Warehouses with a few fixed transfer points pay people to shuttle pallets between conveyors, floor positions and low racking. An operator that runs and repairs its own fleet wants a driverless pallet stacker to take over that work. It must pick a pallet from floor or conveyor, carry it and set it down at height. Its aisles are shared with people on foot, the floors are level concrete, and the air is dry at 5 to 40 °C.

When the automation stops, anyone on shift must be able to walk up and drive the machine by hand. The operator's own fitters do the repairs on site with hand tools, so wear has to be made good without sending the machine away. This is a mid-priced product: dearer than a hand-driven stacker, but bought in fleets.

| Need | Target or limit |
|---|---|
| Volume | 300 a year |
| Pallet | EN 13698-1, 1,200 x 800 x 144 mm, openings 100 mm high, entered from the 800 mm side |
| Load | 1,500 kg, centre 600 mm from the fork face, up to 2,200 mm fork height |
| Load at 2,800 mm fork height | at least 1,100 kg |
| Under mezzanines | forks to 1,400 mm with the machine no taller than when it travels |
| Length, width, travelling height | at most 2,650, 1,050 and 2,750 mm |
| Mass with battery | at most 1,550 kg |
| Travel between stations | at least 1.5 m/s |
| Lifting, laden | at least 0.1 m/s |
| Site's charging supply | 24 V |
| Duty on one charge | 8 h at 15 pallets an hour, each moved 50 m and lifted 2 m on average |
| Battery exchange | one person, no hoist |
| Safety | EN ISO 3691-4 |

The designer's answer:

**Where the load stands**

The load is 14.7 kN, 600 mm ahead of the fork face. A counterbalanced truck fails on mass. Forks take 1,150 of the 2,650 mm allowed. With the front axle 150 mm behind the fork face, the truck's own centre lies about 675 mm behind that axle. It would need 1,500 x 750 / 675 = 1,670 kg before any margin.

So the truck stands on support arms. Arms outside an 800 mm pallet need about 800 + 2 x (25 + 120) = 1,090 mm, which is too wide. They therefore run inside the forks and enter the pallet with them. Each fork is 185 mm wide, 570 across both, and its lowered top is at 95 mm under the 100 mm opening.

**Arms and rollers inside a 56 mm fork**

The bogie pins stand 1,300 mm ahead of the steering axis, and the load centre lies 210 mm beyond them. If the truck's own centre is 0.83 m behind the pins, the drive end keeps (13.4 x 0.83 - 14.7 x 0.21) / 1.30 = 6.2 kN. The bogies take the other 22 kN, or 11 kN each. One 82 mm roller is rated at 7.8 kN, so each arm gets two on a rocking bogie, at 5.5 kN each.

The arms are flame-cut from 60 mm S355 plate, 120 wide and 144 under the mast. Across the mast bolt's hole they see 11 kN x 751 mm / 76,800 mm³ = 108 MPa. Their stiffness also sets the side sway at full height, so they fill the room that the forks leave.

Each fork is a folded 6 mm S355 channel with two 20 x 35 bars inside. At the fork face, 7.35 kN x 600 mm / 34,300 mm³ gives 129 MPa.

**Lifting under a mezzanine**

A single-stage mast for 2,800 mm would stand over 3.2 m tall. A plain two-stage mast would have its inner stage 650 mm out at 1,400 mm fork height. That puts its top at about 2,680, above the navigation laser and across its view toward the forks.

A centre cylinder therefore first lifts the carriage 1,500 mm inside the lowered mast, by two chains at 2:1. Two side cylinders then lift the inner mast by another 1,500.

- Carriage and load weigh 15.9 kN. The 60 mm centre plunger needs 2 x 15.9 kN / 2,827 mm² = 113 bar.
- The two 30 mm side plungers also lift the inner mast: 18 kN / 1,414 mm² = 127 bar. The carriage thus rises first without a sequence valve. The relief valve opens at 160 bar.
- Each chain carries 8 kN against 44.5 kN breaking load.
- The carriage rollers stand 375 mm apart and carry 14.7 x 0.806 / 0.375 / 2 = 16 kN each, against 49 kN static. With the mast fully up, its own rollers also stand 375 mm apart, and 1,500 kg would load each with about 20 kN.
- The 130 mm deep mast channels see 14.7 kN x 0.96 m / 2 / 96,000 mm³ = 74 MPa.

At 0.1 m/s both stages need 8.5 l/min. The bought 3 kW unit gives 10 to 11.5.

**One driven, steered wheel**

Traction motor and brake stand upright on a fixed carrier, and only the gearbox below turns. A motor that steered with the wheel would twist its power cables through 180°. A 17:68 spur pair and a 7:35 bevel set give 20:1. The motor's 9.5 N m becomes 180 N m at the wheel after losses, or 1.6 kN at the tyre. Rolling takes 2 % of 28 kN, or 0.56 kN.

Turning the wheel on the spot is worst unladen, at about 6.7 kN: 0.7 x 6.7 kN x 27 mm, the assumed mean radius of the tyre's contact, = 127 N m. The steering motor gives 165 rated and 330 peak. A crossed roller ring carries the gearbox.

The second wheel at the drive end is a castor. A rigid one could lift the drive tyre off a hollow floor, so it is sprung to 1.9 kN. One of its three 3 mm shims comes out for each 3 mm that the drive tyre wears.

**Eight hours from 24 V**

A cycle needs about 42 kJ of rolling and 32 kJ of lifting. At 50 % efficiency and 120 cycles that is 4.9 kWh, and the electronics add about 1.2. A 375 Ah battery holds 9 kWh, of which 80 % is usable. The pump runs only below 0.3 m/s, so driving (160 A) and lifting (210 A) don't add up at the 300 A fuse.

The battery weighs 288 kg and the cabinet overhangs it, so it leaves sideways, over six rollers and through a door. At 3 % rolling drag the pull is about 85 N. The opening weakens that flank, so a welded bar, post and sill frame it. The door itself carries nothing.

**Seeing people, and giving way to them**

Scanners look forward, rearward and from both front corners, and a laser on a post navigates over the lowered mast. The safety controller limits travel to 0.3 m/s with the forks first or above 300 mm. For hand driving there is a tiller. A gas spring raises it, and by hand the truck drives only between 10 and 70° of pitch.

**Making 300 a year**

Chassis, mast ties, carriage and covers are laser-cut, folded and welded, which needs jigs but no dies. Cylinder tubes are sawn; their ends, their glands and the shafts are turned. The gearbox case is sand-cast iron, because its crossing bores and oil bath would be a heavy weldment. The large hood is vacuum-formed ABS. Five smaller covers need inside posts, and four of them meet as halves, so they are injection-moulded. Motors, bearings, wheels, bevel set, power unit and sensors are bought.

**Lines to moving stages**

Oil for the centre cylinder passes up through the hollow far side ram, so no hose flexes. The fork leads run over a second groove in the chain pulleys and hang in a loop. The tiller lead goes through its hollow spindle.

**Putting it together and taking it apart**

The chassis gets its bogies, castor and controllers, and then the drive unit from above. The complete mast stands against the floor's edge, is shimmed plumb, and is held by four M16 bolts and two dowels. Tiller, guard, hood, covers, battery and cabinet follow. For service, four screws free the hood, which slides forward with its covers while tiller and guard stay on.

**Check against the brief**

- Volume: the processes suit 300 a year, but the welding and machining hours have still to be worked out.
- Pallet: met with a new drive tyre, fork top at 95 mm under 100. Wear of 9 mm raises the fork tips by 9 x 760 / 1,300 = 5.3 mm, so the tyre must be changed earlier; its wear limit isn't set yet. A conveyor or rack must leave 90 mm free above the floor for the arms.
- 1,500 kg to 2,200 mm: missed at the bulkhead's edge, which isn't strong enough yet (see below). Lift is met by calculation, and so is the static strength of arms, forks at their face, mast channels, rollers and chains, with at most 129 MPa in S355. Fatigue at the fork heels and the skirt's weld must be calculated before release; stability is to be tested. The load chart holds it to 2,500.
- 2,800 mm: missed until the bulkhead's edge is thickened. The chart allows 1,248 kg there, if the stability test confirms it, and falls to 1,000 kg at 3,095 mm.
- Under mezzanines: met, 1,595 mm fork height before the mast grows.
- Size: met, 2,400 x 910 x 2,480 mm.
- Mass: met, 1,370 kg.
- Travel: met, 1.7 m/s with the drive end leading. Forks first it creeps.
- Laden lift: met by calculation, 0.136 and then 0.12 m/s.
- 24 V: met, the traction battery has 24 V.
- 8 h duty: to be tested; estimate 6.1 of 7.2 kWh.
- Battery exchange: to be tested for pull. It needs a trolley and works from one side only.
- Hand driving: met. A selector with a code, which the operator gives to the whole shift, switches from automatic to manual. A key switch would shut out whoever doesn't carry the key.
- Repairs with hand tools: to be tried on the first truck.
- EN ISO 3691-4 and stability: to be tested. With lowered forks first the truck drives itself only the last 1.4 m into a pallet, in a marked zone (see below). The estimate is a 6 % side slope.
- Air at 5 to 40 °C: not shown. The controllers' temperature at 40 °C without fans, and the battery's smaller capacity at 5 °C, need a sum and a test.
- Price: not costed; parts and labour must be priced before release.

Weak spots remain. The bulkhead's edge under the door bar is estimated at 220 to 265 MPa at the weld toe. It will be strain-gauged in the type test, with the fork heels and the lower end of the skirt's weld. Its S235 yields at 235 MPa, so the edge must be thickened before that test, on the drive unit's side because the battery fills its bay; by how much has to be worked out against fatigue at the weld. The model doesn't have this thickening yet. The steering gears are open to floor dirt from below and need a shield, which is still to be designed. The rear scanner's field is on only from 205 mm of lift, because the lowered carriage and its pallet stand in its plane. The safety controller therefore lets the truck drive itself forks first only above that lift, except for one creep into a pallet after each lowering. That creep is held to 1.4 m: the forks' 1,150 mm, and 250 mm to stop short of the pallet while they come down. Nothing watches the floor during that creep, so each place where it happens is marked as an operating hazard zone to EN ISO 3691-4 when the truck is set up on site, and the vehicle computer's map allows the creep nowhere else. Whether the shared aisles have room for such zones is a question still open with the operator.

design.py (build123d, millimetres) builds the pieces and their assembly, and ends with product, the parts list, where each made piece names the folder of its shop programs. Its other words: bodies: what moves as one, the first standing still; joins: how the copies of a body hold; joints: a tree, each at 0 in the pose drawn; stops: copies that meet at the end of a range; loops: pins that close a linkage; couples: gears, screws, belts and cables; rolls: how it runs on the floor; springs: their two ends; cables: drawn only; order: each copy with the way it comes from, and how far; show: about six seconds of the product at work; along: threaded on before the wire is fixed; carries: the load of its use; yearly: how many are made in a year; spec: the ratings, loads, sizes and flows of such a product; drives: what moves each axis; tools: tool points with their payload; tolerances: datums, sizes and fits that matter, by piece. Part 1 of 7:

FILE: design.py
"""Driverless pallet stacker: 24 V, 1,500 kg at 600, two-stage mast with full free lift. x points to the fork tips; x = 0 is the drive side of the mast."""

import math
from collections import namedtuple
from functools import cache

from build123d import *


SIDES = (-1, 1)
PITCH = {3: 0.5, 4: 0.7, 5: 0.8, 6: 1, 8: 1.25, 10: 1.5, 12: 1.75, 16: 2}  # ISO 261, coarse
CLEAR = {3: 3.4, 4: 4.5, 5: 5.5, 6: 6.6, 8: 9, 10: 11, 12: 13.5, 16: 17.5}  # ISO 273, medium
FINE = 1.5  # pitch of ports, glands and panel devices
PRESS, SLIP = 0.03, 0.04  # on the shaft's diameter
CUP_PLAY, BALL_SEAT = 0.02, 0.02  # a taper bearing's cup slides into its seat (ISO 286 H7), so that its shim can be changed; a ball bearing is pressed in (N7)
LEAD_IN, LEAD_ANGLE = 1, 30  # at the mouths of the gearbox's bores
PANEL_HOLE, PANEL_THREAD = 22.5, 22  # IEC 60947-5-1

# Chassis
GROUND, HALF, SKIN = 30, 400, 8
INSIDE = HALF - SKIN
FRONT, CORNER, SEAM = -760, 140, -361
SKIRT_TOP, BAY_TOP = 306, 853
SKIRT_EDGE = [(FRONT + CORNER, SKIRT_TOP), (-436, 338, 36), (-394, BAY_TOP - 3, 30)]
BULKHEAD_T = 10
BULKHEAD_FORE, BULKHEAD_AFT = SEAM - BULKHEAD_T / 2, SEAM + BULKHEAD_T / 2
WALL_X, BACK_T = -63, 5  # rear wall of the battery bay
BACK_X = -68  # drive side of the mast covers
VENT_X, VENT_Z, VENT_L, VENT_H, VENT_PITCH, VENTS = -204, 156, 142, 10, 26, 4
GAP_Y = 352  # cables and hoses pass the battery on the near side; on the far side they run over and under it
WAY_D, RAIL_WAY_D, LEAD_WAY_D, LASER_WAY_D = 35, 25, 20, 16  # for grommets
OVER_Z, UNDER_WAY, HOSE_WAY = 790, (32, 54), (-356, 240)
FRONT_WAYS = [HOSE_WAY, (GAP_Y, OVER_Z), (-GAP_Y, 640), (-GAP_Y, 760)]
PAD_Z, PAD_W, TIE_T = 830, 68, 25
MAST_SHIM = 3  # nominal; cut from 1 to 6 thick, and picked to fill the gap while the mast stands plumb on its foot
CASTOR_TOP, CASTOR_SHIM, CASTOR_SHIMS = 185, 3, 3  # one shim comes out for each 3 that the drive tyre wears
SHELF_Z, SHELF_T = CASTOR_TOP + CASTOR_SHIMS * CASTOR_SHIM, 12  # over the castor
SWITCH_AT, SWITCH_Z, SWITCH_T = (-118, -345), 845, 5

# Support arms and bogies
FORK_L, FORK_W, FORK_H, FORK_SPAN = 1150, 185, 56, 570  # for the EN 13698-1 pallet
ARM_Y = (FORK_SPAN - FORK_W) / 2
ARM_W, ARM_H, ARM_Z, ARM_END = 120, 60, 22, 615  # the arms' stiffness sets the side stability at full lift; they fill the forks
ARM_ROOT_W, ARM_ROOT, ARM_TAPER, BOGIE_W = 144, (-120, 100), 35, 100  # they are widest under the mast, and narrow between the cheeks
FLOOR_Z = ARM_Z + ARM_H
DECK, SILL = FLOOR_Z + SKIN, ARM_Z + SKIN  # tops of the floor and of the cross plate
CHEEK_T, CHEEK_FROM, CHEEK_TO = 10, 575, 838
BOGIE_X, BOGIE_Z, BOGIE_T, BOGIE_PITCH, BOGIE_PIN, BOGIE_BUSH = 720, 50, 8, 55, 20, 23
CHEEK_TOP, BOGIE_RIDGE, BOGIE_END, BOGIE_REACH, BOGIE_ROCK, AXLE_END = 82, 74, 62, BOGIE_PITCH + 21, 5, 16
ROLLER_D, ROLLER_W, SLEEVE_L = 82, 80, 83  # rocked to its stop, a roller stays 2 below the lowered fork
ROLLER_SPOTS = [(BOGIE_X + k * BOGIE_PITCH, s * ARM_Y, ROLLER_D / 2) for s in SIDES for k in SIDES]
CASTOR_AT, CASTOR_D, CASTOR_W, CASTOR_TRAIL, CASTOR_PLATE = (-560, -265), 140, 54, 40, 10
CASTOR_HOLES = [(a * 80, b * 60) for a in SIDES for b in SIDES]
ROCKER_AT, ROCKER_STOP, ROCKER_RANGE = (-50, CASTOR_D / 2), 42, (-2.5, 6.5)  # the castor's wheel rises 4 and drops 10
SPRING_Y, SPRING_Z, SPRING_L = 52, 88, 61  # free length 76: the castor takes 1.9 kN, and the drive wheel the rest

# Drive unit, about the steering axis on the floor
DRIVE_AT = (-580, 185)
WHEEL_D, WHEEL_W, WHEEL_WEB = 230, 77, (-26, -16)
AXLE_Z, WHEEL_PCD, HUB_PILOT, HUB_FROM, HUB_TO = WHEEL_D / 2, 80, 50, -32, 12
SPUR_M, MOTOR_TEETH, SPUR_TEETH = 2, 17, 68
BEVEL_M, BEVEL_TEETH, CROWN_TEETH, BEVEL_SHIFT = 4, 7, 35, 0.4
SPIRAL, BEVEL_TOE, BEVEL_ADDENDUM = 35, 0.7, 0.8  # the teeth's angle; their inner end, as a share of the cone's length; in modules
RING_M, STEER_TEETH, RING_TEETH, STEER_ANGLE = 3, 17, 86, -45
BACKLASH = 0.15
PINION_Y = SPUR_M * (MOTOR_TEETH + SPUR_TEETH) / 2
STEER_R = RING_M * (STEER_TEETH + RING_TEETH) / 2
Taper = namedtuple("Taper", "bore od width")  # ISO 355
T30207, T30206, T32008, T32005 = Taper(35, 72, 18.25), Taper(30, 62, 17.25), Taper(40, 68, 19), Taper(25, 47, 15)
NOSE_Y, INNER_CUP_Y, CROWN_FROM, CROWN_TO, CASE_FACE = 14, 28, 62, 123, 130
SEAL_D, SEAL_W, CHAMBER_D, CHAMBER_Y, SPIGOT_D, SPIGOT_L, FLANGE_D = 55, 8, 143, 58, 148, 9, 176
SEAL_Y, SEAL_LIP, SEAL_TRACK = 16, 51, 34.9  # the inner cone passes over the seal's track without touching it
SHOULDER, CAGE_ROOM = {T30207: 62, T30206: 54, T32008: 61, T32005: 41}, 3  # the bore behind each cup clears its cage
COVER_T, COVER_PCD, DRAIN_AT, FILLER_AT = 10, 162, (0, 60), (0, 147)
CORD, GROOVE_D, GROOVE_W, GROOVE_Y = 2, SPIGOT_D - 3, 2.7, 126  # ISO 3601-2: the O-ring is squeezed by a quarter
SHIM, PAD_SHIM = 0.5, 1  # nominal; picked at assembly for the bearings' preload, the bevel mesh and the mast's side play
NOSE_D, RING_BORE, TOP_SEAL_Z, TOP_SEAL_W = 85, 100, 320, 9
LOWER_CUP_Z, THROAT_D, TUB_FLOOR, CASE_TOP, TUB_R, TUB_IN, TUB_REACH = 196, 58, 246, 282, 90, 73, 169
SPUR_Z, SPUR_W, SPUR_TOP, SPUR_BORE, SPUR_HUB = 254, 20, 281, 28, 42
LID_T, LID_BORE = 20, 56
LID_TOP = CASE_TOP + LID_T
LID_SCREWS = [(s * x, y) for s in SIDES for x, y in ((79, 98), (81, 30), (57, -57))]
LID_DOWELS = [(s * 81.5, -5) for s in SIDES]
LID_SLOT_L, LID_SLOT_W = 10, 8.04  # the first dowel (ISO 2338, 8 m6) places the lid; the second only clocks it, in a slot that points at the first
LID_SLOT_FLANKS = [[LID_DOWELS[1][0], LID_DOWELS[1][1] + s * LID_SLOT_W / 2, CASE_TOP + LID_T / 2] for s in SIDES]
RING_H, RING_W = 25, 18
SLEW_Z, SLEW_H, SLEW_BORE, SLEW_OD, SLEW_PITCH, SLEW_PCI, SLEW_PCO, SLEW_SINK = LID_TOP + RING_H, 28, 115, 240, 178, 139, 217, 8.6
SLEW_TOP, SLEW_HOLES, SLEW_RECESS, SLEW_PLAY = SLEW_Z + SLEW_H, 12, 5, 0.15  # crossed roller ring RU178
CARRIER_Z, CARRIER_T, CARRIER_BORE = SLEW_TOP - SLEW_RECESS, 25, 190
CARRIER_TOP = CARRIER_Z + CARRIER_T
BRACKET_T, BRACKET_Y, BRACKET_BOLTS = 20, 183, (-20, 40, 100)
MOTOR_D, MOTOR_H, MOTOR_PCD, MOTOR_FLANGE, MOTOR_SHAFT, MOTOR_PINION_Z, PINION_W = 170, 250, 216, 12, 15, 253, 23
BRAKE_D, BRAKE_H, BRAKE_PCD, BRAKE_FLANGE, ENCODER_T = 128, 48, 112, 9, 3
STEER_PILOT, STEER_PCD, STEER_FLANGE, STEER_SHAFT, STEER_PINION_Z = 60, 95, 10, 20, 307
READER_ANGLE, READER_PITCH, READER_FLANGE, READER_H = STEER_ANGLE + 25 * 360 / RING_TEETH, 80, 6, 50  # the steering encoder stands 25 teeth from the motor
Key = namedtuple("Key", "w h length shaft hub")  # DIN 6885 A, with the depths in shaft and hub
KEY5, KEY6, KEY8, KEY10 = Key(5, 5, 18, 3, 2.3), Key(6, 6, 18, 3.5, 2.8), Key(8, 7, 22, 4, 3.3), Key(10, 8, 56, 5, 3.3)
HUB_KEY = KEY8._replace(length=40)  # two, facing each other

# Mast
MAST_TOP, MAST_HALF, CHANNEL_D, CHANNEL_W, CHANNEL_T = 2030, 395, 130, 50, 15
INNER_HALF, INNER_Z, INNER_L = MAST_HALF - CHANNEL_W - 2, 45, 1980
MAST_X, TIE_X, TIE_HALF, FOOT_HALF = CHANNEL_D / 2, -53, 391, 365
SET_BACK = 4  # what stands still keeps this far from the inner mast
FOOT_T, MIDDLE_Z, UPPER_Z, HEAD_Z = 20, PAD_Z + TIE_T + MAST_SHIM, 1600, 1940
MAST_BOLT, HARNESS_HOLE, HARNESS_D = (-17, 366), (-43, 364), 20
# The load pushes the mast's foot against the floor's edge, and pulls its middle tie against two dowels. These are tight in the pads only, and lie on the drive side of the tie's holes
PAD_DOWEL, PAD_DOWEL_D, DOWEL_L, DOWEL_PLAY = (-20, 343), 12, 50, 0.5
HOOP_X, HOOP_Z, HOOP_STEP, HOOP_R, HOOP_EYE, HOOP_BOLT = -125, 1762, 2008, 20, (-32, 2008), (-32, 1974)
CROSS_X, CROSS_T, LOWER_T, CROSS_H, CROSS_Z = 2, 12, 20, 140, (88, 800)  # ties of the inner mast
STUB_D, STUB_COLLAR, STUB_L, PAD_T, PAD_PIN, PAD_L, RUNNER_D = 35, 6, 32, 3.8, 16, 9, 99.6
MAST_RUNNER, FORK_RUNNERS, RUNNER_RIM = 85, (95, 470), 32
TOP_RUNNER, TOP_RUNNER_D, TOP_DISC = 1960, 70, 5  # on the outer mast; it runs between two tracks on the inner channel's back
STUB_PLUG_D, STUB_PLUG_T = 55, 5
STUB_SPIGOT_D, STUB_SPIGOT_L = 25, 7  # the plug's shank fits the channel's web and reaches so far into the stub; it takes the roller's load
TRACK_T, TRACK_W, TRACK_FROM, TRACK_PLAY = 12, 30, 425, 0.4
CATCH_Y, CATCH_T, CATCH_FOOT, CATCH_GAP, CATCH_SCREWS = 274, 20, 30, 3, (-46, -16)  # the carriage's stops; they leave the ram washers room to float
FREE_LIFT, MAST_LIFT, LIFTED = 1500, 1500, 560

# Cylinders and chains
Ram = namedtuple("Ram", "od bore rod rod_bore thread stroke end")
SIDE_AT, CENTRE_X, SEAT_T = (-31, 305), 76, 20
SIDE_Z, CENTRE_Z = DECK + FOOT_T, CROSS_Z[0] + SEAT_T
PORT_D, PLUG_D, PORT_L, OIL_WAY = 16, 12, 7.5, 12  # M16 x 1.5 on the cylinders, M12 x 1.5 on the gearbox
ELBOW_W, ELBOW_AXIS, ELBOW_END, ELBOW_TAIL = 22, 19, 23, 50
HOSE_BORE, HOSE_D, HOSE_R, FERRULE = 10, 17.4, 130, 45  # EN 853 1SN, DN 10: its least bend radius, and the straight length at each union
FOOT_H, FOOT_PORT, PLUG_L, GUIDE_H, PISTON_H, CAP_H, CAP_PORT = 58, 35, 8, 20, 38, 52, 21
ROOT_FACE, NECK_BEVEL = 0.5, 3.5  # feet, pistons and caps are bevelled down to this face and welded through the tube's whole wall, with their spigots as backing
NECK_SOCKET, NECK_THREAD, NECK_MOUTH, NECK_WALL, GLAND_HEAD = 12, 23, 7, 5, 22
BALL_H, BALL_D, BALL_R, HEAD_PIN, HEAD_FLOAT, HEAD_PLAY = 9.5, 30, 22, 16, 3, 1  # DIN 6319: the side rams only push; their heads tilt, and shift 3 each way
SIDE = Ram(45, 35, 30, 20, 42, MAST_LIFT, HEAD_Z - BALL_H - SIDE_Z - CAP_H)
CENTRE = Ram(90, 75, 60, 44, 80, FREE_LIFT // 2, 888)  # plungers, sealed on the rod: this one needs 11 bar empty and 115 laden, the side ones 13 more, and the hoses lose 2, so the carriage rises first
REST_D, REST_H, FEED_X, FEED_D = 18, 1.5, 12, 4  # the piston rests on a nose, and oil reaches its face beside it
HOSE_Y, LINK_Y, HOSE_Z = SIDE_AT[1] + SIDE.od / 2 + ELBOW_AXIS, SIDE_AT[1] - SIDE.od / 2 - ELBOW_AXIS, SIDE_Z + FOOT_PORT  # elbows outside and inside a side foot
BACK_WAYS = [(-HOSE_Y, HOSE_Z), (-GAP_Y, 700), (GAP_Y, OVER_Z)]
BAND_Z, BAND_W, BAND_T, BAND_PLAY, PASS_D = 6, 9.5, 1.5, 0.15, 6  # on the piston; the oil above it leaves through a hole in its stem
SEAL_Z, SEAL_GROOVE, ROD_SEAL, GLAND_CORD, GLAND_GROOVE = 27, 6.3, (8, 5.8), 2.5, 3.5  # in the gland; ISO 5597 and ISO 3601-2
WIPER_Z, WIPER_GROOVE, WIPER_MOUTH, WIPER_H = 39.5, (8, 4), 6, 7  # diameters over the rod's; the shoulder is open, and the lip stands above the gland
YOKE_D, YOKE_PIN, YOKE_SEAT, CHAIN_Y, CHAIN_T, PULLEY_D, PULLEY_W = 60, 40, 10, 62, 12, 84, 32
PULLEY_BEARING, SNAP_D, SNAP_T = Taper(35, 72, 27), 75, 2.5  # with a DIN 472 ring
CHAIN_R = (PULLEY_D + CHAIN_T) / 2
KEEPER_R, KEEPER_T, KEEPER_HALF, YOKE_SINK = 59, 4, 92, 6  # a slack chain can't pass between keeper and rim
YOKE_Z = CENTRE_Z + CENTRE.end + CAP_H + 2 + YOKE_D / 2
ANCHOR_Z, HANGER_Z, CHAIN_END_L = 860, 130, 117
ANCHOR_THREAD = (-42, 36)  # below and above the plate's top: each end takes up 25, and both together two pairs of links

# Carriage, lowered
FORK_TOP, FORK_T, FORK_R, FORK_FACE = 95, 6, 14, 330
FORK_LOW, FORK_TIP = FORK_TOP - FORK_H, FORK_FACE + FORK_L
FLANK_W, FLANK_H, FLANK_END = 20, 35, 1150
HEEL_RIB_T, HEEL_RIB_END = 6, FORK_FACE + 100
PLATE_X, PLATE_T, PLATE_TOP = 142, 15, 455
PLATE_HALF, HEEL = INNER_HALF - CHANNEL_W - 2, PLATE_X + PLATE_T
RUNNER_PLATE_T, WEB_T, SPACER_T, SPACER_R = 20, 10, 4, 8
SPACER_KNEE, SPACER_RIDGE, WEB_Y = 338, 196, (125, 260)
NOSE_X, NOSE_LOW, TIP_LOW, TIP_HALF, NOSE_INSET, SKID_X, SKID_T = FORK_TIP - 150, 47, 63, 40, 4, FORK_TIP - 80, 4
TIP_SENSOR_X, TIP_SENSOR, TIP_EYE, TIP_SCREWS = FORK_TIP - 35, (40, 32, 20), 77, [(s * 10, 0) for s in SIDES]
DUCT_D, DUCT_FROM, DUCT_Y, DUCT_Z = 10, HEEL_RIB_END + 10, 75.5, FORK_LOW + FLANK_H + 5  # for the tip sensor's lead, beside the load rollers
PALLET_EYE, PALLET_SENSOR, PALLET_SCREWS = (162.5, 110), (24, 45, 57), [(s * 14, 30) for s in SIDES]  # it looks through plate and spacer box at the pallet's cross board

# Hood and lid
HOOD_T, HOOD_Z, HOOD_X, HOOD_LEAN, HOOD_DRAFT, HOOD_EDGE = 2.8, SKIRT_TOP + 2, -755, 3.5, 3, 50
CREASE_Z, CREASE_LEAN, CREASE_DRAFT = 705, 9, 5.7
HOOD_TOP = [(-800, 800), (-594, 869), (-240, 903)]
HOOD_SCREW_Y, HOOD_SCREW_Z, HOOD_WASHER_T, HOOD_NOTCH = 115, 340, 1.6, (-520, 62)
LID_Z, LID_SHEET, LID_R, LID_FROM, LID_TO = 900, 1.5, 24, SEAM + 2, -81
HINGE_Y, HINGE_L, HINGE_T, HINGE_K, HINGE_PITCH = 290, 50, 6, 13, 15
SHELL_T, WELL_FLOOR, DRAFT, WALL_DRAFT = 3, 4, 1, 2  # of the mouldings
HUMP = [(846, -654, -363, 119), (922, -612, -365, 106), (955, -545, -368, 84), (978, -490, -372, 58)]  # z, front, rear, half width
HUMP_HOLE = 92  # open to the rear: with four screws out, hood, top cover and column cover slide off as one, and guard and tiller stay on
HUMP_SCREWS = [(-500, s * 42) for s in SIDES]

# Tiller
TILLER_X, TILLER_PLATE_T = -430, 15
HOUSING_PILOT, HOUSING_D, HOUSING_FROM, HOUSING_TO, HOUSING_TOP, HOUSING_FLANGE, HOUSING_PCD, SENSOR_PCD = 72, 88, 835, 965, 980, 10, 108, 62
B6205 = Taper(25, 52, 15)
SPINDLE_BORE, SPINDLE_FROM, SPINDLE_PCD, POST_Z, POST_T = 12, 798, 38, 981, 8
CABLE_BUSH_D, CABLE_BUSH_PRESS = 14, 0.1  # nylon, pressed into the clevis plate
CLEVIS_Z, FOOT_R, COLLAR_D, COLLAR_Z = POST_Z + 2 * POST_T, 46, 35, -31
STOP_R, STOP_D, STOP_DEEP, PIN_D, PIVOT_D = 36, 10, 22, 8, 12
PIVOT, TILLER_ANGLE, TILLER_PITCH, TILLER_SWING = (-420, 1072), 115, 80, 90
CLEVIS_Y, CLEVIS_T, TILLER_W, TILLER_T, TILLER_WEB_T, TILLER_BACK, TILLER_L = 29, 6, 56, 4, 5, -38, 240
STRUT_R, STRUT_ANGLE, STRUT_REACH = 27, 130, 124  # gas spring
SHROUD = [(POST_Z, -498, -376, 54), (1035, -496, -370, 52), (1070, -479, -366, 50), (1102, -454, -363, 47), (1125, -415, -380, 41)]
SHROUD_SCREW = (-402, 1025)
HEAD_FROM, HEAD_TO = 93, 464
HEAD = [(90, -45, 38, 34, 14), (145, -46, 34, 34, 14), (200, -52, 30, 36, 16), (255, -70, 30, 45, 22), (305, -82, 35, 52, 26), (370, -72, 50, 56, 30), (435, -42, 56, 54, 28), (466, -20, 40, 42, 14)]  # along the arm, back, front, half width, corner
HANDLE_D, HANDLE_WALL, HANDLE_R = 25, 2, 45
HANDLE = [(205, 0, TILLER_W / 2), (205, 0, 88), (404, 116, 205), (374, 0, 74)]  # corners of one loop
PADDLE_U, PADDLE_Y, TRAVEL_V = 412, 60, 28
NOSE, KEYPAD = (441, 35, 35), (352, -66, -73)  # along, to the front, direction of the flat
KEY_SPOTS = [(-17, 0), (17, 0), (0, 31)]  # lift, lower and horn
CAM_R, CAM_ARC, ZONE_GAP = 45, (85, 145), 2  # the truck drives only while this lobe faces the switch, from 10 to 70 degrees of pitch
ZONE_SWITCH, ZONE_SCREWS = (28, 10, 20), [(s * 9, -14) for s in SIDES]
HEAD_SCREWS = [(185, 10, 0)] + [(u, v, s * w) for u, v, w in ((268, 12, 26), (430, 24, 33)) for s in SIDES]  # where the posts meet
ARM_SCREWS = (150, 220)
TILLER_BOARD, TILLER_BOARD_AT = (70, 56), (325, 12)
TRAVEL_SCREWS = [(PADDLE_U - 8, s * 32) for s in SIDES]
BOARD_T, BOARD_EDGE = 1.6, 5

# Scanner guard
GUARD_HALF, GUARD_FRONT, GUARD_END, GUARD_T, RAIL_Z, MOUNT_T = 455, -855, -392, 4, (82, 125), 6
GUARD_BOLTS = [(-586, 168), (-413, 168)]
COLUMN_X, COLUMN_HALF, COLUMN_Z, COLUMN_TOP, COLUMN_T = -820, 98, 268, 658, 2
STAND_HALF, STAND_TOP, RIB_T, RIB_Z, RIB_SCREWS = COLUMN_HALF - 2, HOOD_Z - 3, 10, (395, 615), (440, 570)  # under the column cover
RAIL_WAY_X = COLUMN_X + 28
COLUMN_SCREWS = [(-788, 413), (-788, 597)]
COLUMN_WINDOW = (-804, -777, 198, 250)  # a key reaches the scanner's screws through it; it keeps clear of the bend
SCANNER_Z, SCANNER_DEEP, SCANNER_HOLES, SCANNER_PLUG = 200, 100, [(s * 35, z) for s in SIDES for z in (215, 250)], 232
CORNER_SCANNER = (-742, 415)
REAR_X, REAR_HALF, REAR_END = 207, 80, FORK_FACE - 8  # guard, bracket and cross plate all end short of the pallet
REAR_BOLTS = [(305, s * 66) for s in SIDES]
LIFT_SWITCH_Z, LIFT_SWITCH, LIFT_FLANGE = 265, (36, 40), 4.5  # it sees the carriage plate until the forks' top is 300 high
LIFT_SCREWS = [(s * 25.5, LIFT_SWITCH_Z + 8) for s in SIDES]

# Mast covers, cabinet and post
COVER_SHEET, COVER_IN, COVER_TOP = 3, 235, 1740
COVER_SCREWS = [(-22, 915), (-22, 970)]
LUG_T, LUG_Z, LUG_TOE, LUG_BEVEL = 10, MIDDLE_Z + TIE_T, -58, 4
BUTTON_X, STOP_Z, RESET_Z, LAMP_Z, SOCKET_Z = -36, 1333, 1289, (1236, 1200), 1152
SCREEN_T, SCREEN_Z, SCREEN_HALF = 4, (LID_Z + 3, 1390), 262
SCREEN_SCREWS = [(s * 248, z) for s in SIDES for z in (975, 1168, 1360)]
CAB_X, CAB_Z, CAB_TOP, CAB_T, CAB_LIP, FASCIA_X, FASCIA_TO = -279, 1395, 1735, 2, 1476, -289, -212
CAB_BOLTS = [(s * y, UPPER_Z + TIE_T / 2) for s in SIDES for y in (345, 372)]
CAB_WAY = (350, 1500)
CAB_SCREWS = [(x, 1425) for x in (-205, -92)]  # the cabinet's bonding points
SOUNDER_AT, FLASHER_AT, KEY_AT, BEACON_AT, AERIAL_AT = (-124, 1649), (-130, 1555), (-300, 1448), (-243, -330), (-190, -250)
FASCIA_SCREWS = [(-235, y) for y in (-250, 0, 250)]
DISPLAY_Z, DISPLAY_CUT = 1606, (190, 120)
DISPLAY_SCREWS = [(a * 103, DISPLAY_Z + b * 68) for a in SIDES for b in SIDES]
POST_D, POST_W, POST_WALL, POST_FROM, POST_TOP, POST_BOLTS = 30, 50, 3, 1765, 2307, (1800, 1930)
POST_X = HOOP_X - POST_D / 2
LASER_X, LASER_PLATE_T, LASER_PCD = -218, 6, 70
LASER_Z = POST_TOP + LASER_PLATE_T + 8  # it stands on three studs, whose nuts level the scan plane
CANOPY_Z, CANOPY_HALF, CANOPY_T, ROOF_Z, ROOF_T = 1985, 100, 4, 2040, 3
ROOF_SPOTS = [(x, s * 70) for x in (-335, -195) for s in SIDES]
CAMERA_AT, SPOT_AT = (-405, -30), (-365, 35)

# Electrics and hydraulics
Unit = namedtuple("Unit", "y z w h deep")  # centre, size and depth of a box on a wall
HEAT_T, HEAT_Y, HEAT_Z = 8, (-90, 325), (420, 800)
HEAT_SCREWS = [(y, z) for y in (-75, 130, 310) for z in (432, 612, 788)] + [(220, 612)]  # the plate lies in thermal paste on a bare patch of the bulkhead, which spreads the heat into the chassis
DRIVERS = {"traction": Unit(230, 700, 180, 160, 60), "pump": Unit(230, 520, 180, 160, 60), "steering": Unit(-30, 530, 100, 150, 45), "contactor": Unit(-35, 680, 80, 80, 60), "fuse": Unit(75, 730, 100, 44, 35),
           "terminals": Unit(75, 668, 100, 64, 30)}
BOXES = {"computer": Unit(190, 1560, 220, 140, 70), "safety": Unit(-20, 1545, 150, 100, 90), "converter": Unit(-20, 1675, 160, 80, 45), "radio": Unit(190, 1680, 120, 70, 35)}
BOARD, BOARD_AT, STANDOFF = (120, 80), (-220, 1545), 10
SHANK, CLINCH = {3: 4.2, 4: 7.1}, {4: 5.4, 5: 6.4, 6: 8.7}  # holes for self-clinching standoffs and nuts
PUMP_AT, PUMP_HOLES, GAUGE_AT, PUMP_PORT_X = (-220, 535), 82, (-160, -4), -120  # with all castor shims out, the castor's screws stay 6 under the tank
PUMP_PORT_Y = HOSE_WAY[0] + ELBOW_AXIS - PUMP_AT[0]
BATTERY, BATTERY_X = (284, 624, 627), (BULKHEAD_AFT + WALL_X) / 2  # DIN 43535, 3 PzS 375
BED_Y, BED_L, BED_HALF, BED_LEG, BED_T, BED_AXIS, BED_D, BED_AXLE, BED_PITCH, BED_ROLLERS = 45, 680, 110, 30, 4, 19, 30, 10, 128, 6  # the battery rolls out through the far side, on to a trolley
BED_SPOTS, BED_HOLES = [BED_PITCH * (k - (BED_ROLLERS - 1) / 2) for k in range(BED_ROLLERS)], [(18, k * 320) for k in (-1, 0, 1)]
BED_SCREWS = [(BATTERY_X + s * (BED_HALF + x), BED_Y + y) for s in SIDES for x, y in BED_HOLES]
BATTERY_Z = DECK + BED_AXIS + BED_D / 2
STOP_T, STOP_H, STOP_PITCH, LOCK_Z = 20, 60, 70, 46
STOP_Y = (-(BATTERY[1] + STOP_T) / 2, (BATTERY[1] + STOP_T) / 2 + 3)  # a screw in the far stop clamps the tray against the near one
STOP_SCREWS = [(BATTERY_X + k * STOP_PITCH, y) for y in STOP_Y for k in SIDES]
DOOR_TOP, DOOR_END, DOOR_OPEN, BAR_T, BAR_Z, JAMB_T, DOOR_SILL = 797, -56, 180, 15, 760, 20, 50  # bar, post and sill make a welded portal, which braces the mast; the door carries nothing
DOOR_AXIS, DOOR_HINGE_Z = (DOOR_END + 0.5, HALF + HINGE_K / 2), (150, 680)
DOOR_SCREWS, FRAME_SCREWS = ([(DOOR_AXIS[0] + s * HINGE_PITCH, z + k * HINGE_PITCH) for z in DOOR_HINGE_Z for k in SIDES] for s in SIDES)
LATCH_AT, LATCH_GRIP, LATCH_REACH, LATCH_T, LATCH_SQUARE = (-315, 735), SKIN + BAR_T + 0.2, 55, 4, 8  # its cam turns up behind the door bar
DOOR_SWITCH_AT = (LATCH_AT[0], LATCH_AT[1] + LATCH_REACH + ZONE_GAP)  # it sees the cam, so the door is both shut and latched
DOOR_SWITCH_SCREWS = [(DOOR_SWITCH_AT[0] - x, DOOR_SWITCH_AT[1] - z) for x, z in ZONE_SCREWS]
PLUG_AT, CLIP_AT = (200, 790), (132, 12)
PLUG_SCREWS = [(PLUG_AT[0] + s * 25, PLUG_AT[1]) for s in SIDES]
REEL_AT, REEL_WIRE = (98, -80), (36, -6)
REEL_SCREWS = [(REEL_AT[0] - 40, REEL_AT[1] + s * 25) for s in SIDES]
LEAD_Y, FORK_WAY, LOOP_WAY, POST_WAY = CHAIN_Y + 19.5, (215, 1440), (100, 240, 18), ROOF_Z - 18


def sin(angle):
    return math.sin(math.radians(angle))


def cos(angle):
    return math.cos(math.radians(angle))


def tan(angle):
    return math.tan(math.radians(angle))


def polar(r, angle, about=(0, 0)):
    return (about[0] + r * cos(angle), about[1] + r * sin(angle))


def circle(d, count, start=0, about=(0, 0)):
    """Spots on a pitch circle."""
    return [polar(d / 2, start + 360 * k / count, about) for k in range(count)]


def corners(w, h, about=(0, 0)):
    return [(about[0] + a * w / 2, about[1] + b * h / 2) for a in SIDES for b in SIDES]


def both(spot):
    """A spot and its mirror image across the truck."""
    return [(spot[0], s * spot[1]) for s in SIDES]


# Places on a face: each one's z points out of the face, the way a screw's head stands.
def up(z, spots):
    return [Pos(x, y, z) for x, y in spots]


def down(z, spots):
    return [Pos(x, y, z) * Rot(180, 0, 0) for x, y in spots]


def out(y, spots, way=None):
    return [Pos(x, y, z) * Rot(-90 * (way or math.copysign(1, y)), 0, 0) for x, z in spots]


def fore(x, spots):
    return [Location(Plane((x, y, z), (0, -1, 0), (-1, 0, 0))) for y, z in spots]


def aft(x, spots):
    return [Location(Plane((x, y, z), (0, 1, 0), (1, 0, 0))) for y, z in spots]


def flanks(y, spots):
    return out(-y, spots) + out(y, spots)


def level(z):
    return Plane.XY.offset(z)


def flank(y):
    """Sketch plane (x, z); it extrudes toward -y."""
    return Plane.XZ.offset(-y)


def wall(x):
    """Sketch plane (y, z); it extrudes toward +x."""
    return Plane.YZ.offset(x)


def outline(plane, *points):
    """A polygon; a third number rounds that corner."""
    with BuildSketch(plane) as sketch:
        Polygon(*[p[:2] for p in points], align=None)
        for p in points:
            if len(p) > 2 and p[2]:
                fillet(sketch.vertices().sort_by_distance((p[0], p[1], 0))[0], p[2])
    return sketch.sketch


def slab(plane, t, *points, mode=Mode.ADD):
    """Extrudes a polygon from a plane."""
    extrude(outline(plane, *points), amount=t, dir=plane.z_dir, mode=mode)


def cut(plane, t, *points):
    slab(plane, t, *points, mode=Mode.SUBTRACT)


def rect(u0, u1, v0, v1, r=0):
    return [(u0, v0, r), (u1, v0, r), (u1, v1, r), (u0, v1, r)]


def mirrored(*points):
    """The outline that is symmetric about its first axis, from the half at positive second coordinates."""
    return [*points, *[(p[0], -p[1], *p[2:]) for p in reversed(points)]]


def folded(t, r, *points):
    """The section of a folded sheet: its outside runs counterclockwise through the points; r is the inside radius."""
    lefts = [Vector(a[1] - b[1], b[0] - a[0]).normalized() for a, b in zip(points, points[1:])]
    outer, inner = [], []
    for k, p in enumerate(points):
        a, b, bend = lefts[max(k - 1, 0)], lefts[min(k, len(lefts) - 1)], 0 < k < len(lefts)
        shift = (a + b) * (t / (1 + a.dot(b)))
        outer.append((*p, (r + t) * bend))
        inner.append((p[0] + shift.X, p[1] + shift.Y, r * bend))
    return outer + inner[::-1]


def broken(*points):
    """A turned profile (radius, z) from (diameter, z); a third number chamfers that corner."""
    line, result = [Vector(p[0] / 2, p[1]) for p in points], []
    for k, p in enumerate(points):
        ends = [line[k] + (line[j % len(line)] - line[k]).normalized() * p[2] for j in (k - 1, k + 1)] if len(p) > 2 else [line[k]]
        result += [(v.X, v.Y) for v in ends]
    return result


def turn(*points, at=Location(), mode=Mode.ADD):
    """Revolves a profile (diameter, z) about the z of a place."""
    plane = Plane(at * Location(Plane.XZ))
    revolve(outline(plane, *broken(*points)), axis=Axis(plane.origin, plane.y_dir), mode=mode)


def boss(d, places, height, mode=Mode.ADD):
    with Locations(*places):
        Cylinder(d / 2, height, align=(Align.CENTER, Align.CENTER, Align.MIN), mode=mode)


def drill(d, places, depth):
    with Locations(*places):
        Cylinder(d / 2, depth, align=(Align.CENTER, Align.CENTER, Align.MAX), mode=Mode.SUBTRACT)


def blind(d, places, depth):
    """A hole that ends in the drill's point."""
    for at in places:
        turn((0, 0), (d, 0), (d, -depth), (0, -depth - d / 2 / tan(59)), at=at, mode=Mode.SUBTRACT)


def core(d, pitch=None):
    return round(d - (pitch or PITCH[d]) + 0.01, 1)


def tap(d, places, depth):
    """A blind thread; its core hole goes three pitches deeper."""
    drill(d, places, depth)
    blind(core(d), places, depth + 3 * PITCH[d])


def sink(d, places):
    """The countersink for an ISO 10642 head."""
    for at in places:
        turn((0, 0), (2.24 * d, 0), (0, -1.12 * d), at=at, mode=Mode.SUBTRACT)


def lead_in(d, places):
    """The cone at the mouth of a bore."""
    for at in places:
        turn((0, 0), (d + 2 * LEAD_IN, 0), (d, -LEAD_IN / tan(LEAD_ANGLE)), (0, -LEAD_IN / tan(LEAD_ANGLE)), at=at, mode=Mode.SUBTRACT)


def keyseat(key, d, z, side=1):
    """A closed seat on the +x or -x side of a shaft along z."""
    with BuildSketch(wall(side * (d / 2 - key.shaft))) as seat:
        with Locations((0, z)):
            SlotOverall(key.length, key.w, rotation=90)
    extrude(seat.sketch, amount=side * key.h, mode=Mode.SUBTRACT)


def keyway(key, d, z0, z1, twin=False):
    cut(level(z0), z1 - z0, *rect(-twin * (d / 2 + key.hub), d / 2 + key.hub, -key.w / 2, key.w / 2))


def oval(z, x0, x1, half, inset=0):
    """A level section with nearly round ends."""
    return outline(level(z), *rect(x0 + inset, x1 - inset, inset - half, half - inset, 0.85 * (min(half, (x1 - x0) / 2) - inset)))


def pegs(d, places, height, draft=DRAFT):
    """Moulded posts that widen from their free ends."""
    with BuildPart() as posts:
        for at in places:
            turn((0, 0), (d, 0), (d + 2 * height * tan(draft), height), (0, height), at=at)
    return posts.part


def wells(hole, d, places, height):
    """What a screw and its driver need inside such a post."""
    with BuildPart() as pins:
        for at in places:
            turn((0, 0), (hole, 0), (hole, WELL_FLOOR), (d, WELL_FLOOR), (d + 2 * height * tan(DRAFT), height), (0, height), at=at)
    return pins.part


def within(limit, *shapes):
    with BuildPart() as common:
        add(list(shapes))
        add(limit, mode=Mode.INTERSECT)
    return common.part


Moulding = namedtuple("Moulding", "outer room posts inner_holes outer_holes")


def moulded(form):
    """A shell with its posts and their holes."""
    with BuildPart() as shell:
        add(form.outer)
        add(form.room, mode=Mode.SUBTRACT)
        add(form.posts)
        add(form.inner_holes + form.outer_holes, mode=Mode.SUBTRACT)
    return shell.part


def tooth_half(m, teeth, r, shift=0, play=BACKLASH):
    """Half the angle of an involute tooth (20 degrees) at radius r."""
    base = m * teeth / 2 * cos(20)
    roll = math.acos(min(base / r, 1))
    return math.degrees((m * (math.pi / 2 + 2 * shift * tan(20)) - play) / (m * teeth) + tan(20) - math.radians(20) - math.tan(roll) + roll)


def spur(m, teeth, z):
    """The section of a spur gear with a tooth on +x."""
    tip, root = m * (teeth / 2 + 1), m * (teeth / 2 - 1.25)
    low = max(root, m * teeth / 2 * cos(20))
    radii = [low + (tip - low) * f for f in (0, 0.15, 0.4, 0.7, 1)]
    with BuildSketch(level(z)) as sketch:
        with BuildLine() as line:
            edges = []
            for k in range(teeth):
                mid, foot = 360 * k / teeth, tooth_half(m, teeth, low)
                rise, fall = ([polar(r, mid + s * tooth_half(m, teeth, r)) for r in radii] for s in SIDES)
                edges += [Edge.make_three_point_arc(*side[i:i + 3]) for side in (rise, fall) for i in (0, 2)]
                edges += [Edge.make_line(rise[-1], fall[-1]), Edge.make_line(polar(root, mid + foot), polar(root, mid + 360 / teeth - foot))]
                if low > root:
                    edges += [Edge.make_line(polar(root, mid + s * foot), polar(low, mid + s * foot)) for s in SIDES]
            add(Wire(edges))
        make_face()
    return sketch.sketch


def bevel_teeth(teeth, mate, shift, start, hand):
    """Spiral bevel teeth about z, with the cones' apex at the origin and the heel toward +z."""
    cone = math.degrees(math.atan2(teeth, mate))
    reach, virtual = BEVEL_M * math.hypot(teeth, mate) / 2, teeth / cos(cone)
    pitch = BEVEL_M * virtual / 2
    side = [polar(r, tooth_half(BEVEL_M, virtual, r, shift, 2 * BACKLASH)) for r in (pitch + BEVEL_M * (shift + BEVEL_ADDENDUM * h) for h in (-1.6, -0.8, -0.5, -0.2, 0.2, 0.6, 1))]
    heel = [Vector(reach * sin(cone) + (u - pitch) * cos(cone), v, reach * cos(cone) - (u - pitch) * sin(cone)) for u, v in mirrored(*side)]
    shares = [BEVEL_TOE + (1 - BEVEL_TOE) * k / 6 for k in range(7)]
    tooth = Solid.make_loft([Wire.make_polygon([p * f for p in heel]).rotate(Axis.Z, hand * math.degrees(tan(SPIRAL) * math.log(f) / sin(cone))) for f in shares])
    return [tooth.rotate(Axis.Z, start + 360 * k / teeth) for k in range(teeth)]


def unit_holes(unit):
    return corners(unit.w - 14, unit.h - 14, (unit.y, unit.z))


def board_holes(size, about=(0, 0)):
    return corners(size[0] - 2 * BOARD_EDGE, size[1] - 2 * BOARD_EDGE, about)


def gland_z(ram):
    """Where the piston meets the gland."""
    return FOOT_H + PLUG_L + GUIDE_H + ram.stroke


def hood_front(z):
    return HOOD_X + (z - HOOD_Z) * tan(HOOD_LEAN)


def on_hood(y, z):
    return Pos(hood_front(z), y, z) * Rot(0, HOOD_LEAN - 90, 0)


ORIGIN = [(0, 0)]
DRIVE = Pos(*DRIVE_AT, 0)
AXLE = Pos(0, 0, AXLE_Z) * Rot(-90, 0, 0)  # z runs along the wheel shaft
STEER_AT, READER_AT = polar(STEER_R, STEER_ANGLE), polar(STEER_R, READER_ANGLE)
READER_SCREWS = circle(READER_PITCH, 2, READER_ANGLE + 90, READER_AT)
OUTER_HOLES, INNER_HOLES = circle(SLEW_PCO, SLEW_HOLES, 180 / SLEW_HOLES), circle(SLEW_PCI, SLEW_HOLES)
RING_SCREWS = [spot for spot in INNER_HOLES if math.dist(spot, (0, PINION_Y)) > T32005.od / 2]  # none over the pinion's bearing
CARRIAGE = Pos(0, 0, LIFTED)
TILLER = Pos(PIVOT[0], 0, PIVOT[1]) * Rot(90, 0, 0) * Rot(0, 0, TILLER_ANGLE)  # x along the arm, y to its front, z across
STRUT_FOOT = polar(STRUT_R, TILLER_ANGLE + STRUT_ANGLE, PIVOT)
STRUT_HEAD = polar(STRUT_REACH, TILLER_ANGLE, PIVOT)
NOSE_FLAT, KEY_FLAT = (Location(Plane((u, v, 0), (0, 0, 1), (cos(a), sin(a), 0))) for u, v, a in (NOSE, KEYPAD))
SHELL_POSTS = [out(v, [(u, w)], -1)[0] for u, v, w in HEAD_SCREWS]
HOOD_SCREWS = [on_hood(s * HOOD_SCREW_Y, HOOD_SCREW_Z) for s in SIDES]
RIB_Y = COLUMN_HALF - RIB_T / 2
RIB_PLACES = [on_hood(s * RIB_Y, z) for s in SIDES for z in RIB_SCREWS]
ZONE_AT = (PIVOT[0], PIVOT[1] - CAM_R - ZONE_GAP)
ZONE_HOLES = [(ZONE_AT[0] + x, ZONE_AT[1] + z) for x, z in ZONE_SCREWS]
HINGE_AXIS = (BACK_X - HINGE_K / 2, LID_Z + HINGE_K / 2)
HINGE_ON_LID = [(HINGE_AXIS[0] - HINGE_PITCH, s * HINGE_Y + k * HINGE_PITCH) for s in SIDES for k in SIDES]
HINGE_ON_MAST = [(s * HINGE_Y + k * HINGE_PITCH, HINGE_AXIS[1] + HINGE_PITCH) for s in SIDES for k in SIDES]
HOUSING_SCREWS = circle(HOUSING_PCD, 4, 45, (TILLER_X, 0))
CARRIER_BOLTS = [(x, s * BRACKET_Y) for s in SIDES for x in BRACKET_BOLTS]
PALLET_EYES = [(s * PALLET_EYE[0], PALLET_EYE[1]) for s in SIDES]
PALLET_HOLES = [(y + u, z + v) for y, z in PALLET_EYES for u, v in PALLET_SCREWS]
BOX_SPOTS = [spot for unit in BOXES.values() for spot in unit_holes(unit)]
MAST_FEET = both((SIDE_AT[0], ARM_Y))
CORNER_SCREWS = [(CORNER_SCANNER[0] + k * 18, s * (CORNER_SCANNER[1] + s * k * 18)) for s in SIDES for k in SIDES]


# ---- Chassis

@cache
def make_skirt():
    with BuildPart() as skirt:
        slab(level(GROUND), BAY_TOP - GROUND, *folded(SKIN, CORNER - SKIN, (SEAM - 1, HALF), (FRONT, HALF), (FRONT, -HALF), (SEAM - 1, -HALF)))
        cut(flank(HALF), 2 * HALF, (FRONT, SKIRT_TOP), *SKIRT_EDGE, (SEAM, BAY_TOP), (SEAM, BAY_TOP + 1), (FRONT, BAY_TOP + 1))
        drill(8, flanks(HALF, GUARD_BOLTS), SKIN)
        drill(WAY_D, fore(FRONT, [(0, SCANNER_PLUG)]), SKIN)
    return skirt.part


SIDE_EDGE = [(-1, GROUND), (-1, PAD_Z), (WALL_X + BACK_T, PAD_Z), (WALL_X + BACK_T, BAY_TOP), (SEAM + 1, BAY_TOP)]


def vents():
    with BuildSketch(Plane.XZ) as slots:
        with Locations(*[(VENT_X, VENT_Z + k * VENT_PITCH) for k in range(VENTS)]):
            SlotOverall(VENT_L, VENT_H)
    extrude(slots.sketch, amount=SKIN, both=True, mode=Mode.SUBTRACT)


@cache
def make_side_panel():
    with BuildPart() as panel:
        slab(flank(SKIN / 2), SKIN, (SEAM + 1, GROUND), *SIDE_EDGE)
        vents()
    return panel.part

@cache
def make_door_frame():
    with BuildPart() as frame:
        slab(flank(SKIN / 2), SKIN, (SEAM + 1, DOOR_TOP + 1), (DOOR_END + 1, DOOR_TOP + 1, 10), (DOOR_END + 1, GROUND), *SIDE_EDGE)
        drill(5, out(SKIN / 2, FRAME_SCREWS), SKIN)
    return frame.part


@cache
def make_battery_door():  # it leaves room for the skirt's weld on the bulkhead's edge
    with BuildPart() as door:
        slab(flank(SKIN / 2), SKIN, (BULKHEAD_AFT, GROUND), (DOOR_END, GROUND), (DOOR_END, DOOR_TOP, 9), (BULKHEAD_AFT, DOOR_TOP))
        vents()
        drill(5, out(SKIN / 2, DOOR_SCREWS), SKIN)
        drill(PANEL_HOLE, out(SKIN / 2, [LATCH_AT]), SKIN)
    return door.part


@cache
def make_door_bar():
    with BuildPart() as bar:
        slab(flank(INSIDE), BAR_T, *rect(BULKHEAD_AFT, WALL_X, BAR_Z, BAY_TOP))
        tap(3, out(INSIDE - BAR_T, DOOR_SWITCH_SCREWS, -1), 8)
    return bar.part


@cache
def make_door_post():  # it ends short of the mast pad, to let the tap through
    with BuildPart() as post:
        slab(flank(INSIDE), JAMB_T, *rect(WALL_X + BACK_T, -SET_BACK, DECK, PAD_Z - 12))
    return post.part


@cache
def make_door_sill():
    with BuildPart() as sill:
        slab(wall(BULKHEAD_AFT), -SET_BACK - BULKHEAD_AFT, *rect(INSIDE - DOOR_SILL, INSIDE, FLOOR_Z - DOOR_SILL, FLOOR_Z))
    return sill.part


@cache
def make_bulkhead():
    with BuildPart() as plate:
        slab(wall(BULKHEAD_FORE), BULKHEAD_T, *rect(-INSIDE, INSIDE, ARM_Z, BAY_TOP))
        drill(WAY_D, aft(BULKHEAD_AFT, FRONT_WAYS), BULKHEAD_T)
        drill(RAIL_WAY_D, aft(BULKHEAD_AFT, [UNDER_WAY]), BULKHEAD_T)
        pump = aft(BULKHEAD_AFT, [(PUMP_AT[0] + s * PUMP_HOLES / 2, PUMP_AT[1]) for s in SIDES])
        drill(CLEAR[10], pump, BULKHEAD_T)
        sink(10, pump)
        drill(8, fore(BULKHEAD_FORE, HEAT_SCREWS), BULKHEAD_T)
        drill(6, aft(BULKHEAD_AFT, PLUG_SCREWS), BULKHEAD_T)
    return plate.part


@cache
def make_back_wall():
    with BuildPart() as plate:
        slab(wall(WALL_X), BACK_T, *rect(-INSIDE, INSIDE, DECK, BAY_TOP))
        drill(WAY_D, fore(WALL_X, BACK_WAYS), BACK_T)
    return plate.part


@cache
def make_floor():  # the outer channels butt on its edge
    with BuildPart() as plate:
        slab(level(FLOOR_Z), SKIN, *tie_outline(INSIDE, BULKHEAD_AFT, 0))
        drill(CLEAR[16], up(DECK, MAST_FEET), SKIN)
        drill(25, up(DECK, both(SIDE_AT)), SKIN)  # the side cylinders' screws come out through these
        drill(8, up(DECK, STOP_SCREWS), SKIN)
        drill(6, up(DECK, BED_SCREWS), SKIN)
    return plate.part


@cache
def make_battery_stop():
    with BuildPart() as bar:
        slab(wall(-100), 200, *rect(-STOP_T / 2, STOP_T / 2, 0, STOP_H))
        drill(CLEAR[8], up(STOP_H, [(s * STOP_PITCH, 0) for s in SIDES]), STOP_H)
        drill(10, out(STOP_T / 2, [(0, LOCK_Z)]), STOP_T)
    return bar.part


@cache
def make_bed_rail():
    with BuildPart() as rail:
        slab(flank(BED_L / 2), BED_L, (0, 0), (BED_LEG, 0), (BED_LEG, BED_T), (BED_T, BED_T), (BED_T, BED_LEG), (0, BED_LEG))
        drill(BED_AXLE + 0.2, fore(0, [(y, BED_AXIS) for y in BED_SPOTS]), BED_T)
        drill(CLEAR[6], up(BED_T, BED_HOLES), BED_T)
    return rail.part


def arm_flank(end):
    """Half of an arm's plan, from its wide part to x = end."""
    return [(ARM_ROOT[0], ARM_ROOT_W / 2), (ARM_ROOT[1], ARM_ROOT_W / 2), (ARM_ROOT[1] + ARM_TAPER, ARM_W / 2), (end, ARM_W / 2)]


@cache
def make_support_arm():
    with BuildPart() as arm:
        shoulder = CHEEK_FROM - 3  # the weld to the cheek fills the gap
        slab(level(ARM_Z), ARM_H, *mirrored((BULKHEAD_AFT, BOGIE_W / 2), *arm_flank(shoulder), (shoulder, BOGIE_W / 2, 2.5), (ARM_END, BOGIE_W / 2)))
        tap(16, up(FLOOR_Z, [(SIDE_AT[0], 0)]), 28)
    return arm.part


@cache
def make_arm_cheek():
    with BuildPart() as cheek:
        slab(flank(CHEEK_T / 2), CHEEK_T, (CHEEK_FROM, ARM_Z + 6), (ARM_END, ARM_Z), (CHEEK_TO - 18, ARM_Z), (CHEEK_TO, 34, 8), (CHEEK_TO, 62, 8), (CHEEK_TO - 30, CHEEK_TOP, 20), (CHEEK_FROM + 14, CHEEK_TOP), (CHEEK_FROM, FLOOR_Z - 4))
        drill(BOGIE_PIN, out(CHEEK_T / 2, [(BOGIE_X, BOGIE_Z)]), CHEEK_T)
    return cheek.part


@cache
def make_cross_plate():  # it stiffens the arms where they are bent most
    with BuildPart() as plate:
        slab(level(ARM_Z), SKIN, *mirrored(*[(x, ARM_Y - half) for x, half in arm_flank(REAR_END)]))
        drill(8, up(SILL, REAR_BOLTS), SKIN)
        drill(5, up(SILL, [*REEL_SCREWS, CLIP_AT]), SKIN)
    return plate.part


def mast_seat(t, bolt, dowel_hole):
    """The pad on the chassis, and the shim on it; the notch is for the harness."""
    with BuildPart() as seat:
        heel, inner, step, (x, y), r = WALL_X + BACK_T, HALF - PAD_W, MAST_HALF - CHANNEL_W, HARNESS_HOLE, HARNESS_D / 2
        slab(Plane.XY, t, (heel, inner), (-SET_BACK, inner), (-SET_BACK, step), (-1, step), (-1, HALF), (heel, HALF))
        cut(Plane.XY, t, *rect(heel - r, x + r, y - r, y + r, 8))
        drill(bolt, up(t, [MAST_BOLT]), t)
        drill(dowel_hole, up(t, [PAD_DOWEL]), t)
    return seat.part


@cache
def make_mast_pad():
    return mast_seat(TIE_T, 16, PAD_DOWEL_D)


@cache
def make_mast_shim():
    return mast_seat(MAST_SHIM, CLEAR[16], CLEAR[PAD_DOWEL_D])


@cache
def make_drive_bracket():  # its root reaches down to take the door sill's pull
    with BuildPart() as bracket:
        nose, root = DRIVE_AT[0] + BRACKET_BOLTS[0] - 25, BULKHEAD_FORE
        slab(flank(BRACKET_T / 2), BRACKET_T, (root, GROUND), (root, CARRIER_Z), (nose, CARRIER_Z), (nose, CASTOR_TOP - 20, 30), (root - 80, 60))
        tap(10, up(CARRIER_Z, [(DRIVE_AT[0] + x, 0) for x in BRACKET_BOLTS]), 20)
    return bracket.part


@cache
def make_castor_shelf():
    with BuildPart() as shelf:
        edge = DRIVE_AT[1] - BRACKET_Y - BRACKET_T / 2
        slab(level(SHELF_Z), SHELF_T, (BULKHEAD_FORE, edge), (FRONT + SKIN, edge), (FRONT + SKIN, -INSIDE, CORNER), (BULKHEAD_FORE, -INSIDE))
        drill(10, down(SHELF_Z, [(CASTOR_AT[0] + x, CASTOR_AT[1] + y) for x, y in CASTOR_HOLES]), SHELF_T)
    return shelf.part


def castor_pad(z, t):
    slab(level(z), t, *rect(-100, 100, -80, 80, 16))
    drill(CLEAR[10], up(z + t, CASTOR_HOLES), t)


@cache
def make_castor_shim():
    with BuildPart() as shim:
        castor_pad(0, CASTOR_SHIM)
    return shim.part


@cache
def make_tiller_plate():
    with BuildPart() as plate:
        slab(level(BAY_TOP - TILLER_PLATE_T), TILLER_PLATE_T, *mirrored((BULKHEAD_FORE, 80), (-518, 60, 12)))
        drill(HOUSING_PILOT + 0.5, up(BAY_TOP, [(TILLER_X, 0)]), TILLER_PLATE_T)
        drill(8, up(BAY_TOP, HOUSING_SCREWS), TILLER_PLATE_T)
        drill(5, up(BAY_TOP, HUMP_SCREWS), TILLER_PLATE_T)
    return plate.part


@cache
def make_hood_lug():
    with BuildPart() as lug:
        heel, top, inside = FRONT + SKIN, HOOD_SCREW_Z + 20, HOOD_T / cos(HOOD_LEAN)
        slab(flank(10), 20, (heel, 260), (heel + 16, 260), (heel + 16, top), (hood_front(top) + inside, top), (heel, HOOD_Z - (HOOD_X + inside - heel) / tan(HOOD_LEAN)))
        drill(6, [on_hood(0, HOOD_SCREW_Z)], 25)
    return lug.part


@cache
def make_switch_plate():
    with BuildPart() as plate:
        slab(level(SWITCH_Z), SWITCH_T, (WALL_X, -INSIDE), (WALL_X, -316), (-170, -316, 6), (-170, -INSIDE))
        drill(42, up(SWITCH_Z + SWITCH_T, [SWITCH_AT]), SWITCH_T)
        drill(5, up(SWITCH_Z + SWITCH_T, circle(62, 2, 0, SWITCH_AT)), SWITCH_T)
    return plate.part


# ---- Bogies

@cache
def make_bogie_plate():
    with BuildPart() as plate:
        slab(flank(BOGIE_T / 2), BOGIE_T, (-BOGIE_REACH, 22, 16), (BOGIE_REACH, 22, 16), (BOGIE_REACH, BOGIE_END, 16), (0, BOGIE_RIDGE, 40), (-BOGIE_REACH, BOGIE_END, 16))
        drill(BOGIE_BUSH, out(BOGIE_T / 2, [(0, BOGIE_Z)]), BOGIE_T)
        drill(AXLE_END, out(BOGIE_T / 2, [(s * BOGIE_PITCH, ROLLER_D / 2) for s in SIDES]), BOGIE_T)
    return plate.part


@cache
def make_bogie_stop():  # the rocked plate lies flat against its underside
    slope = math.degrees(math.atan2(BOGIE_RIDGE - BOGIE_END, BOGIE_REACH))
    apex, left = BOGIE_Z + (BOGIE_RIDGE - BOGIE_Z) * cos(slope) / cos(slope - BOGIE_ROCK), tan(slope - BOGIE_ROCK)
    half = [(60, CHEEK_TOP), *[(x, apex - x * left) for x in (60, 30)], (20, BOGIE_RIDGE + 2)]
    with BuildPart() as stop:
        slab(flank(BOGIE_T / 2), BOGIE_T, *half, *[(-x, z) for x, z in reversed(half)])
    return stop.part


@cache
def make_bogie_pin():  # it slides out once a circlip is off
    with BuildPart() as pin:
        d, clip = BOGIE_PIN - SLIP, BOGIE_W / 2 + CHEEK_T + 0.3
        turn(*mirrored((d, clip), (19, clip), (19, clip + 1.3), (d, clip + 1.3), (d, clip + 3.2, 0.5), (0, clip + 3.2)))  # DIN 471 grooves
    return pin.part


@cache
def make_roller_axle():  # the cheeks keep the plates on its ends
    with BuildPart() as axle:
        half = SLEEVE_L / 2
        turn(*mirrored((BOGIE_PIN - 0.01, half, 0.5), (AXLE_END + PRESS, half), (AXLE_END + PRESS, half + BOGIE_T, 1), (0, half + BOGIE_T)))
    return axle.part


# ---- Drive unit

def tub(r, reach):
    return rect(-r, r, -r, reach, r - 0.5)
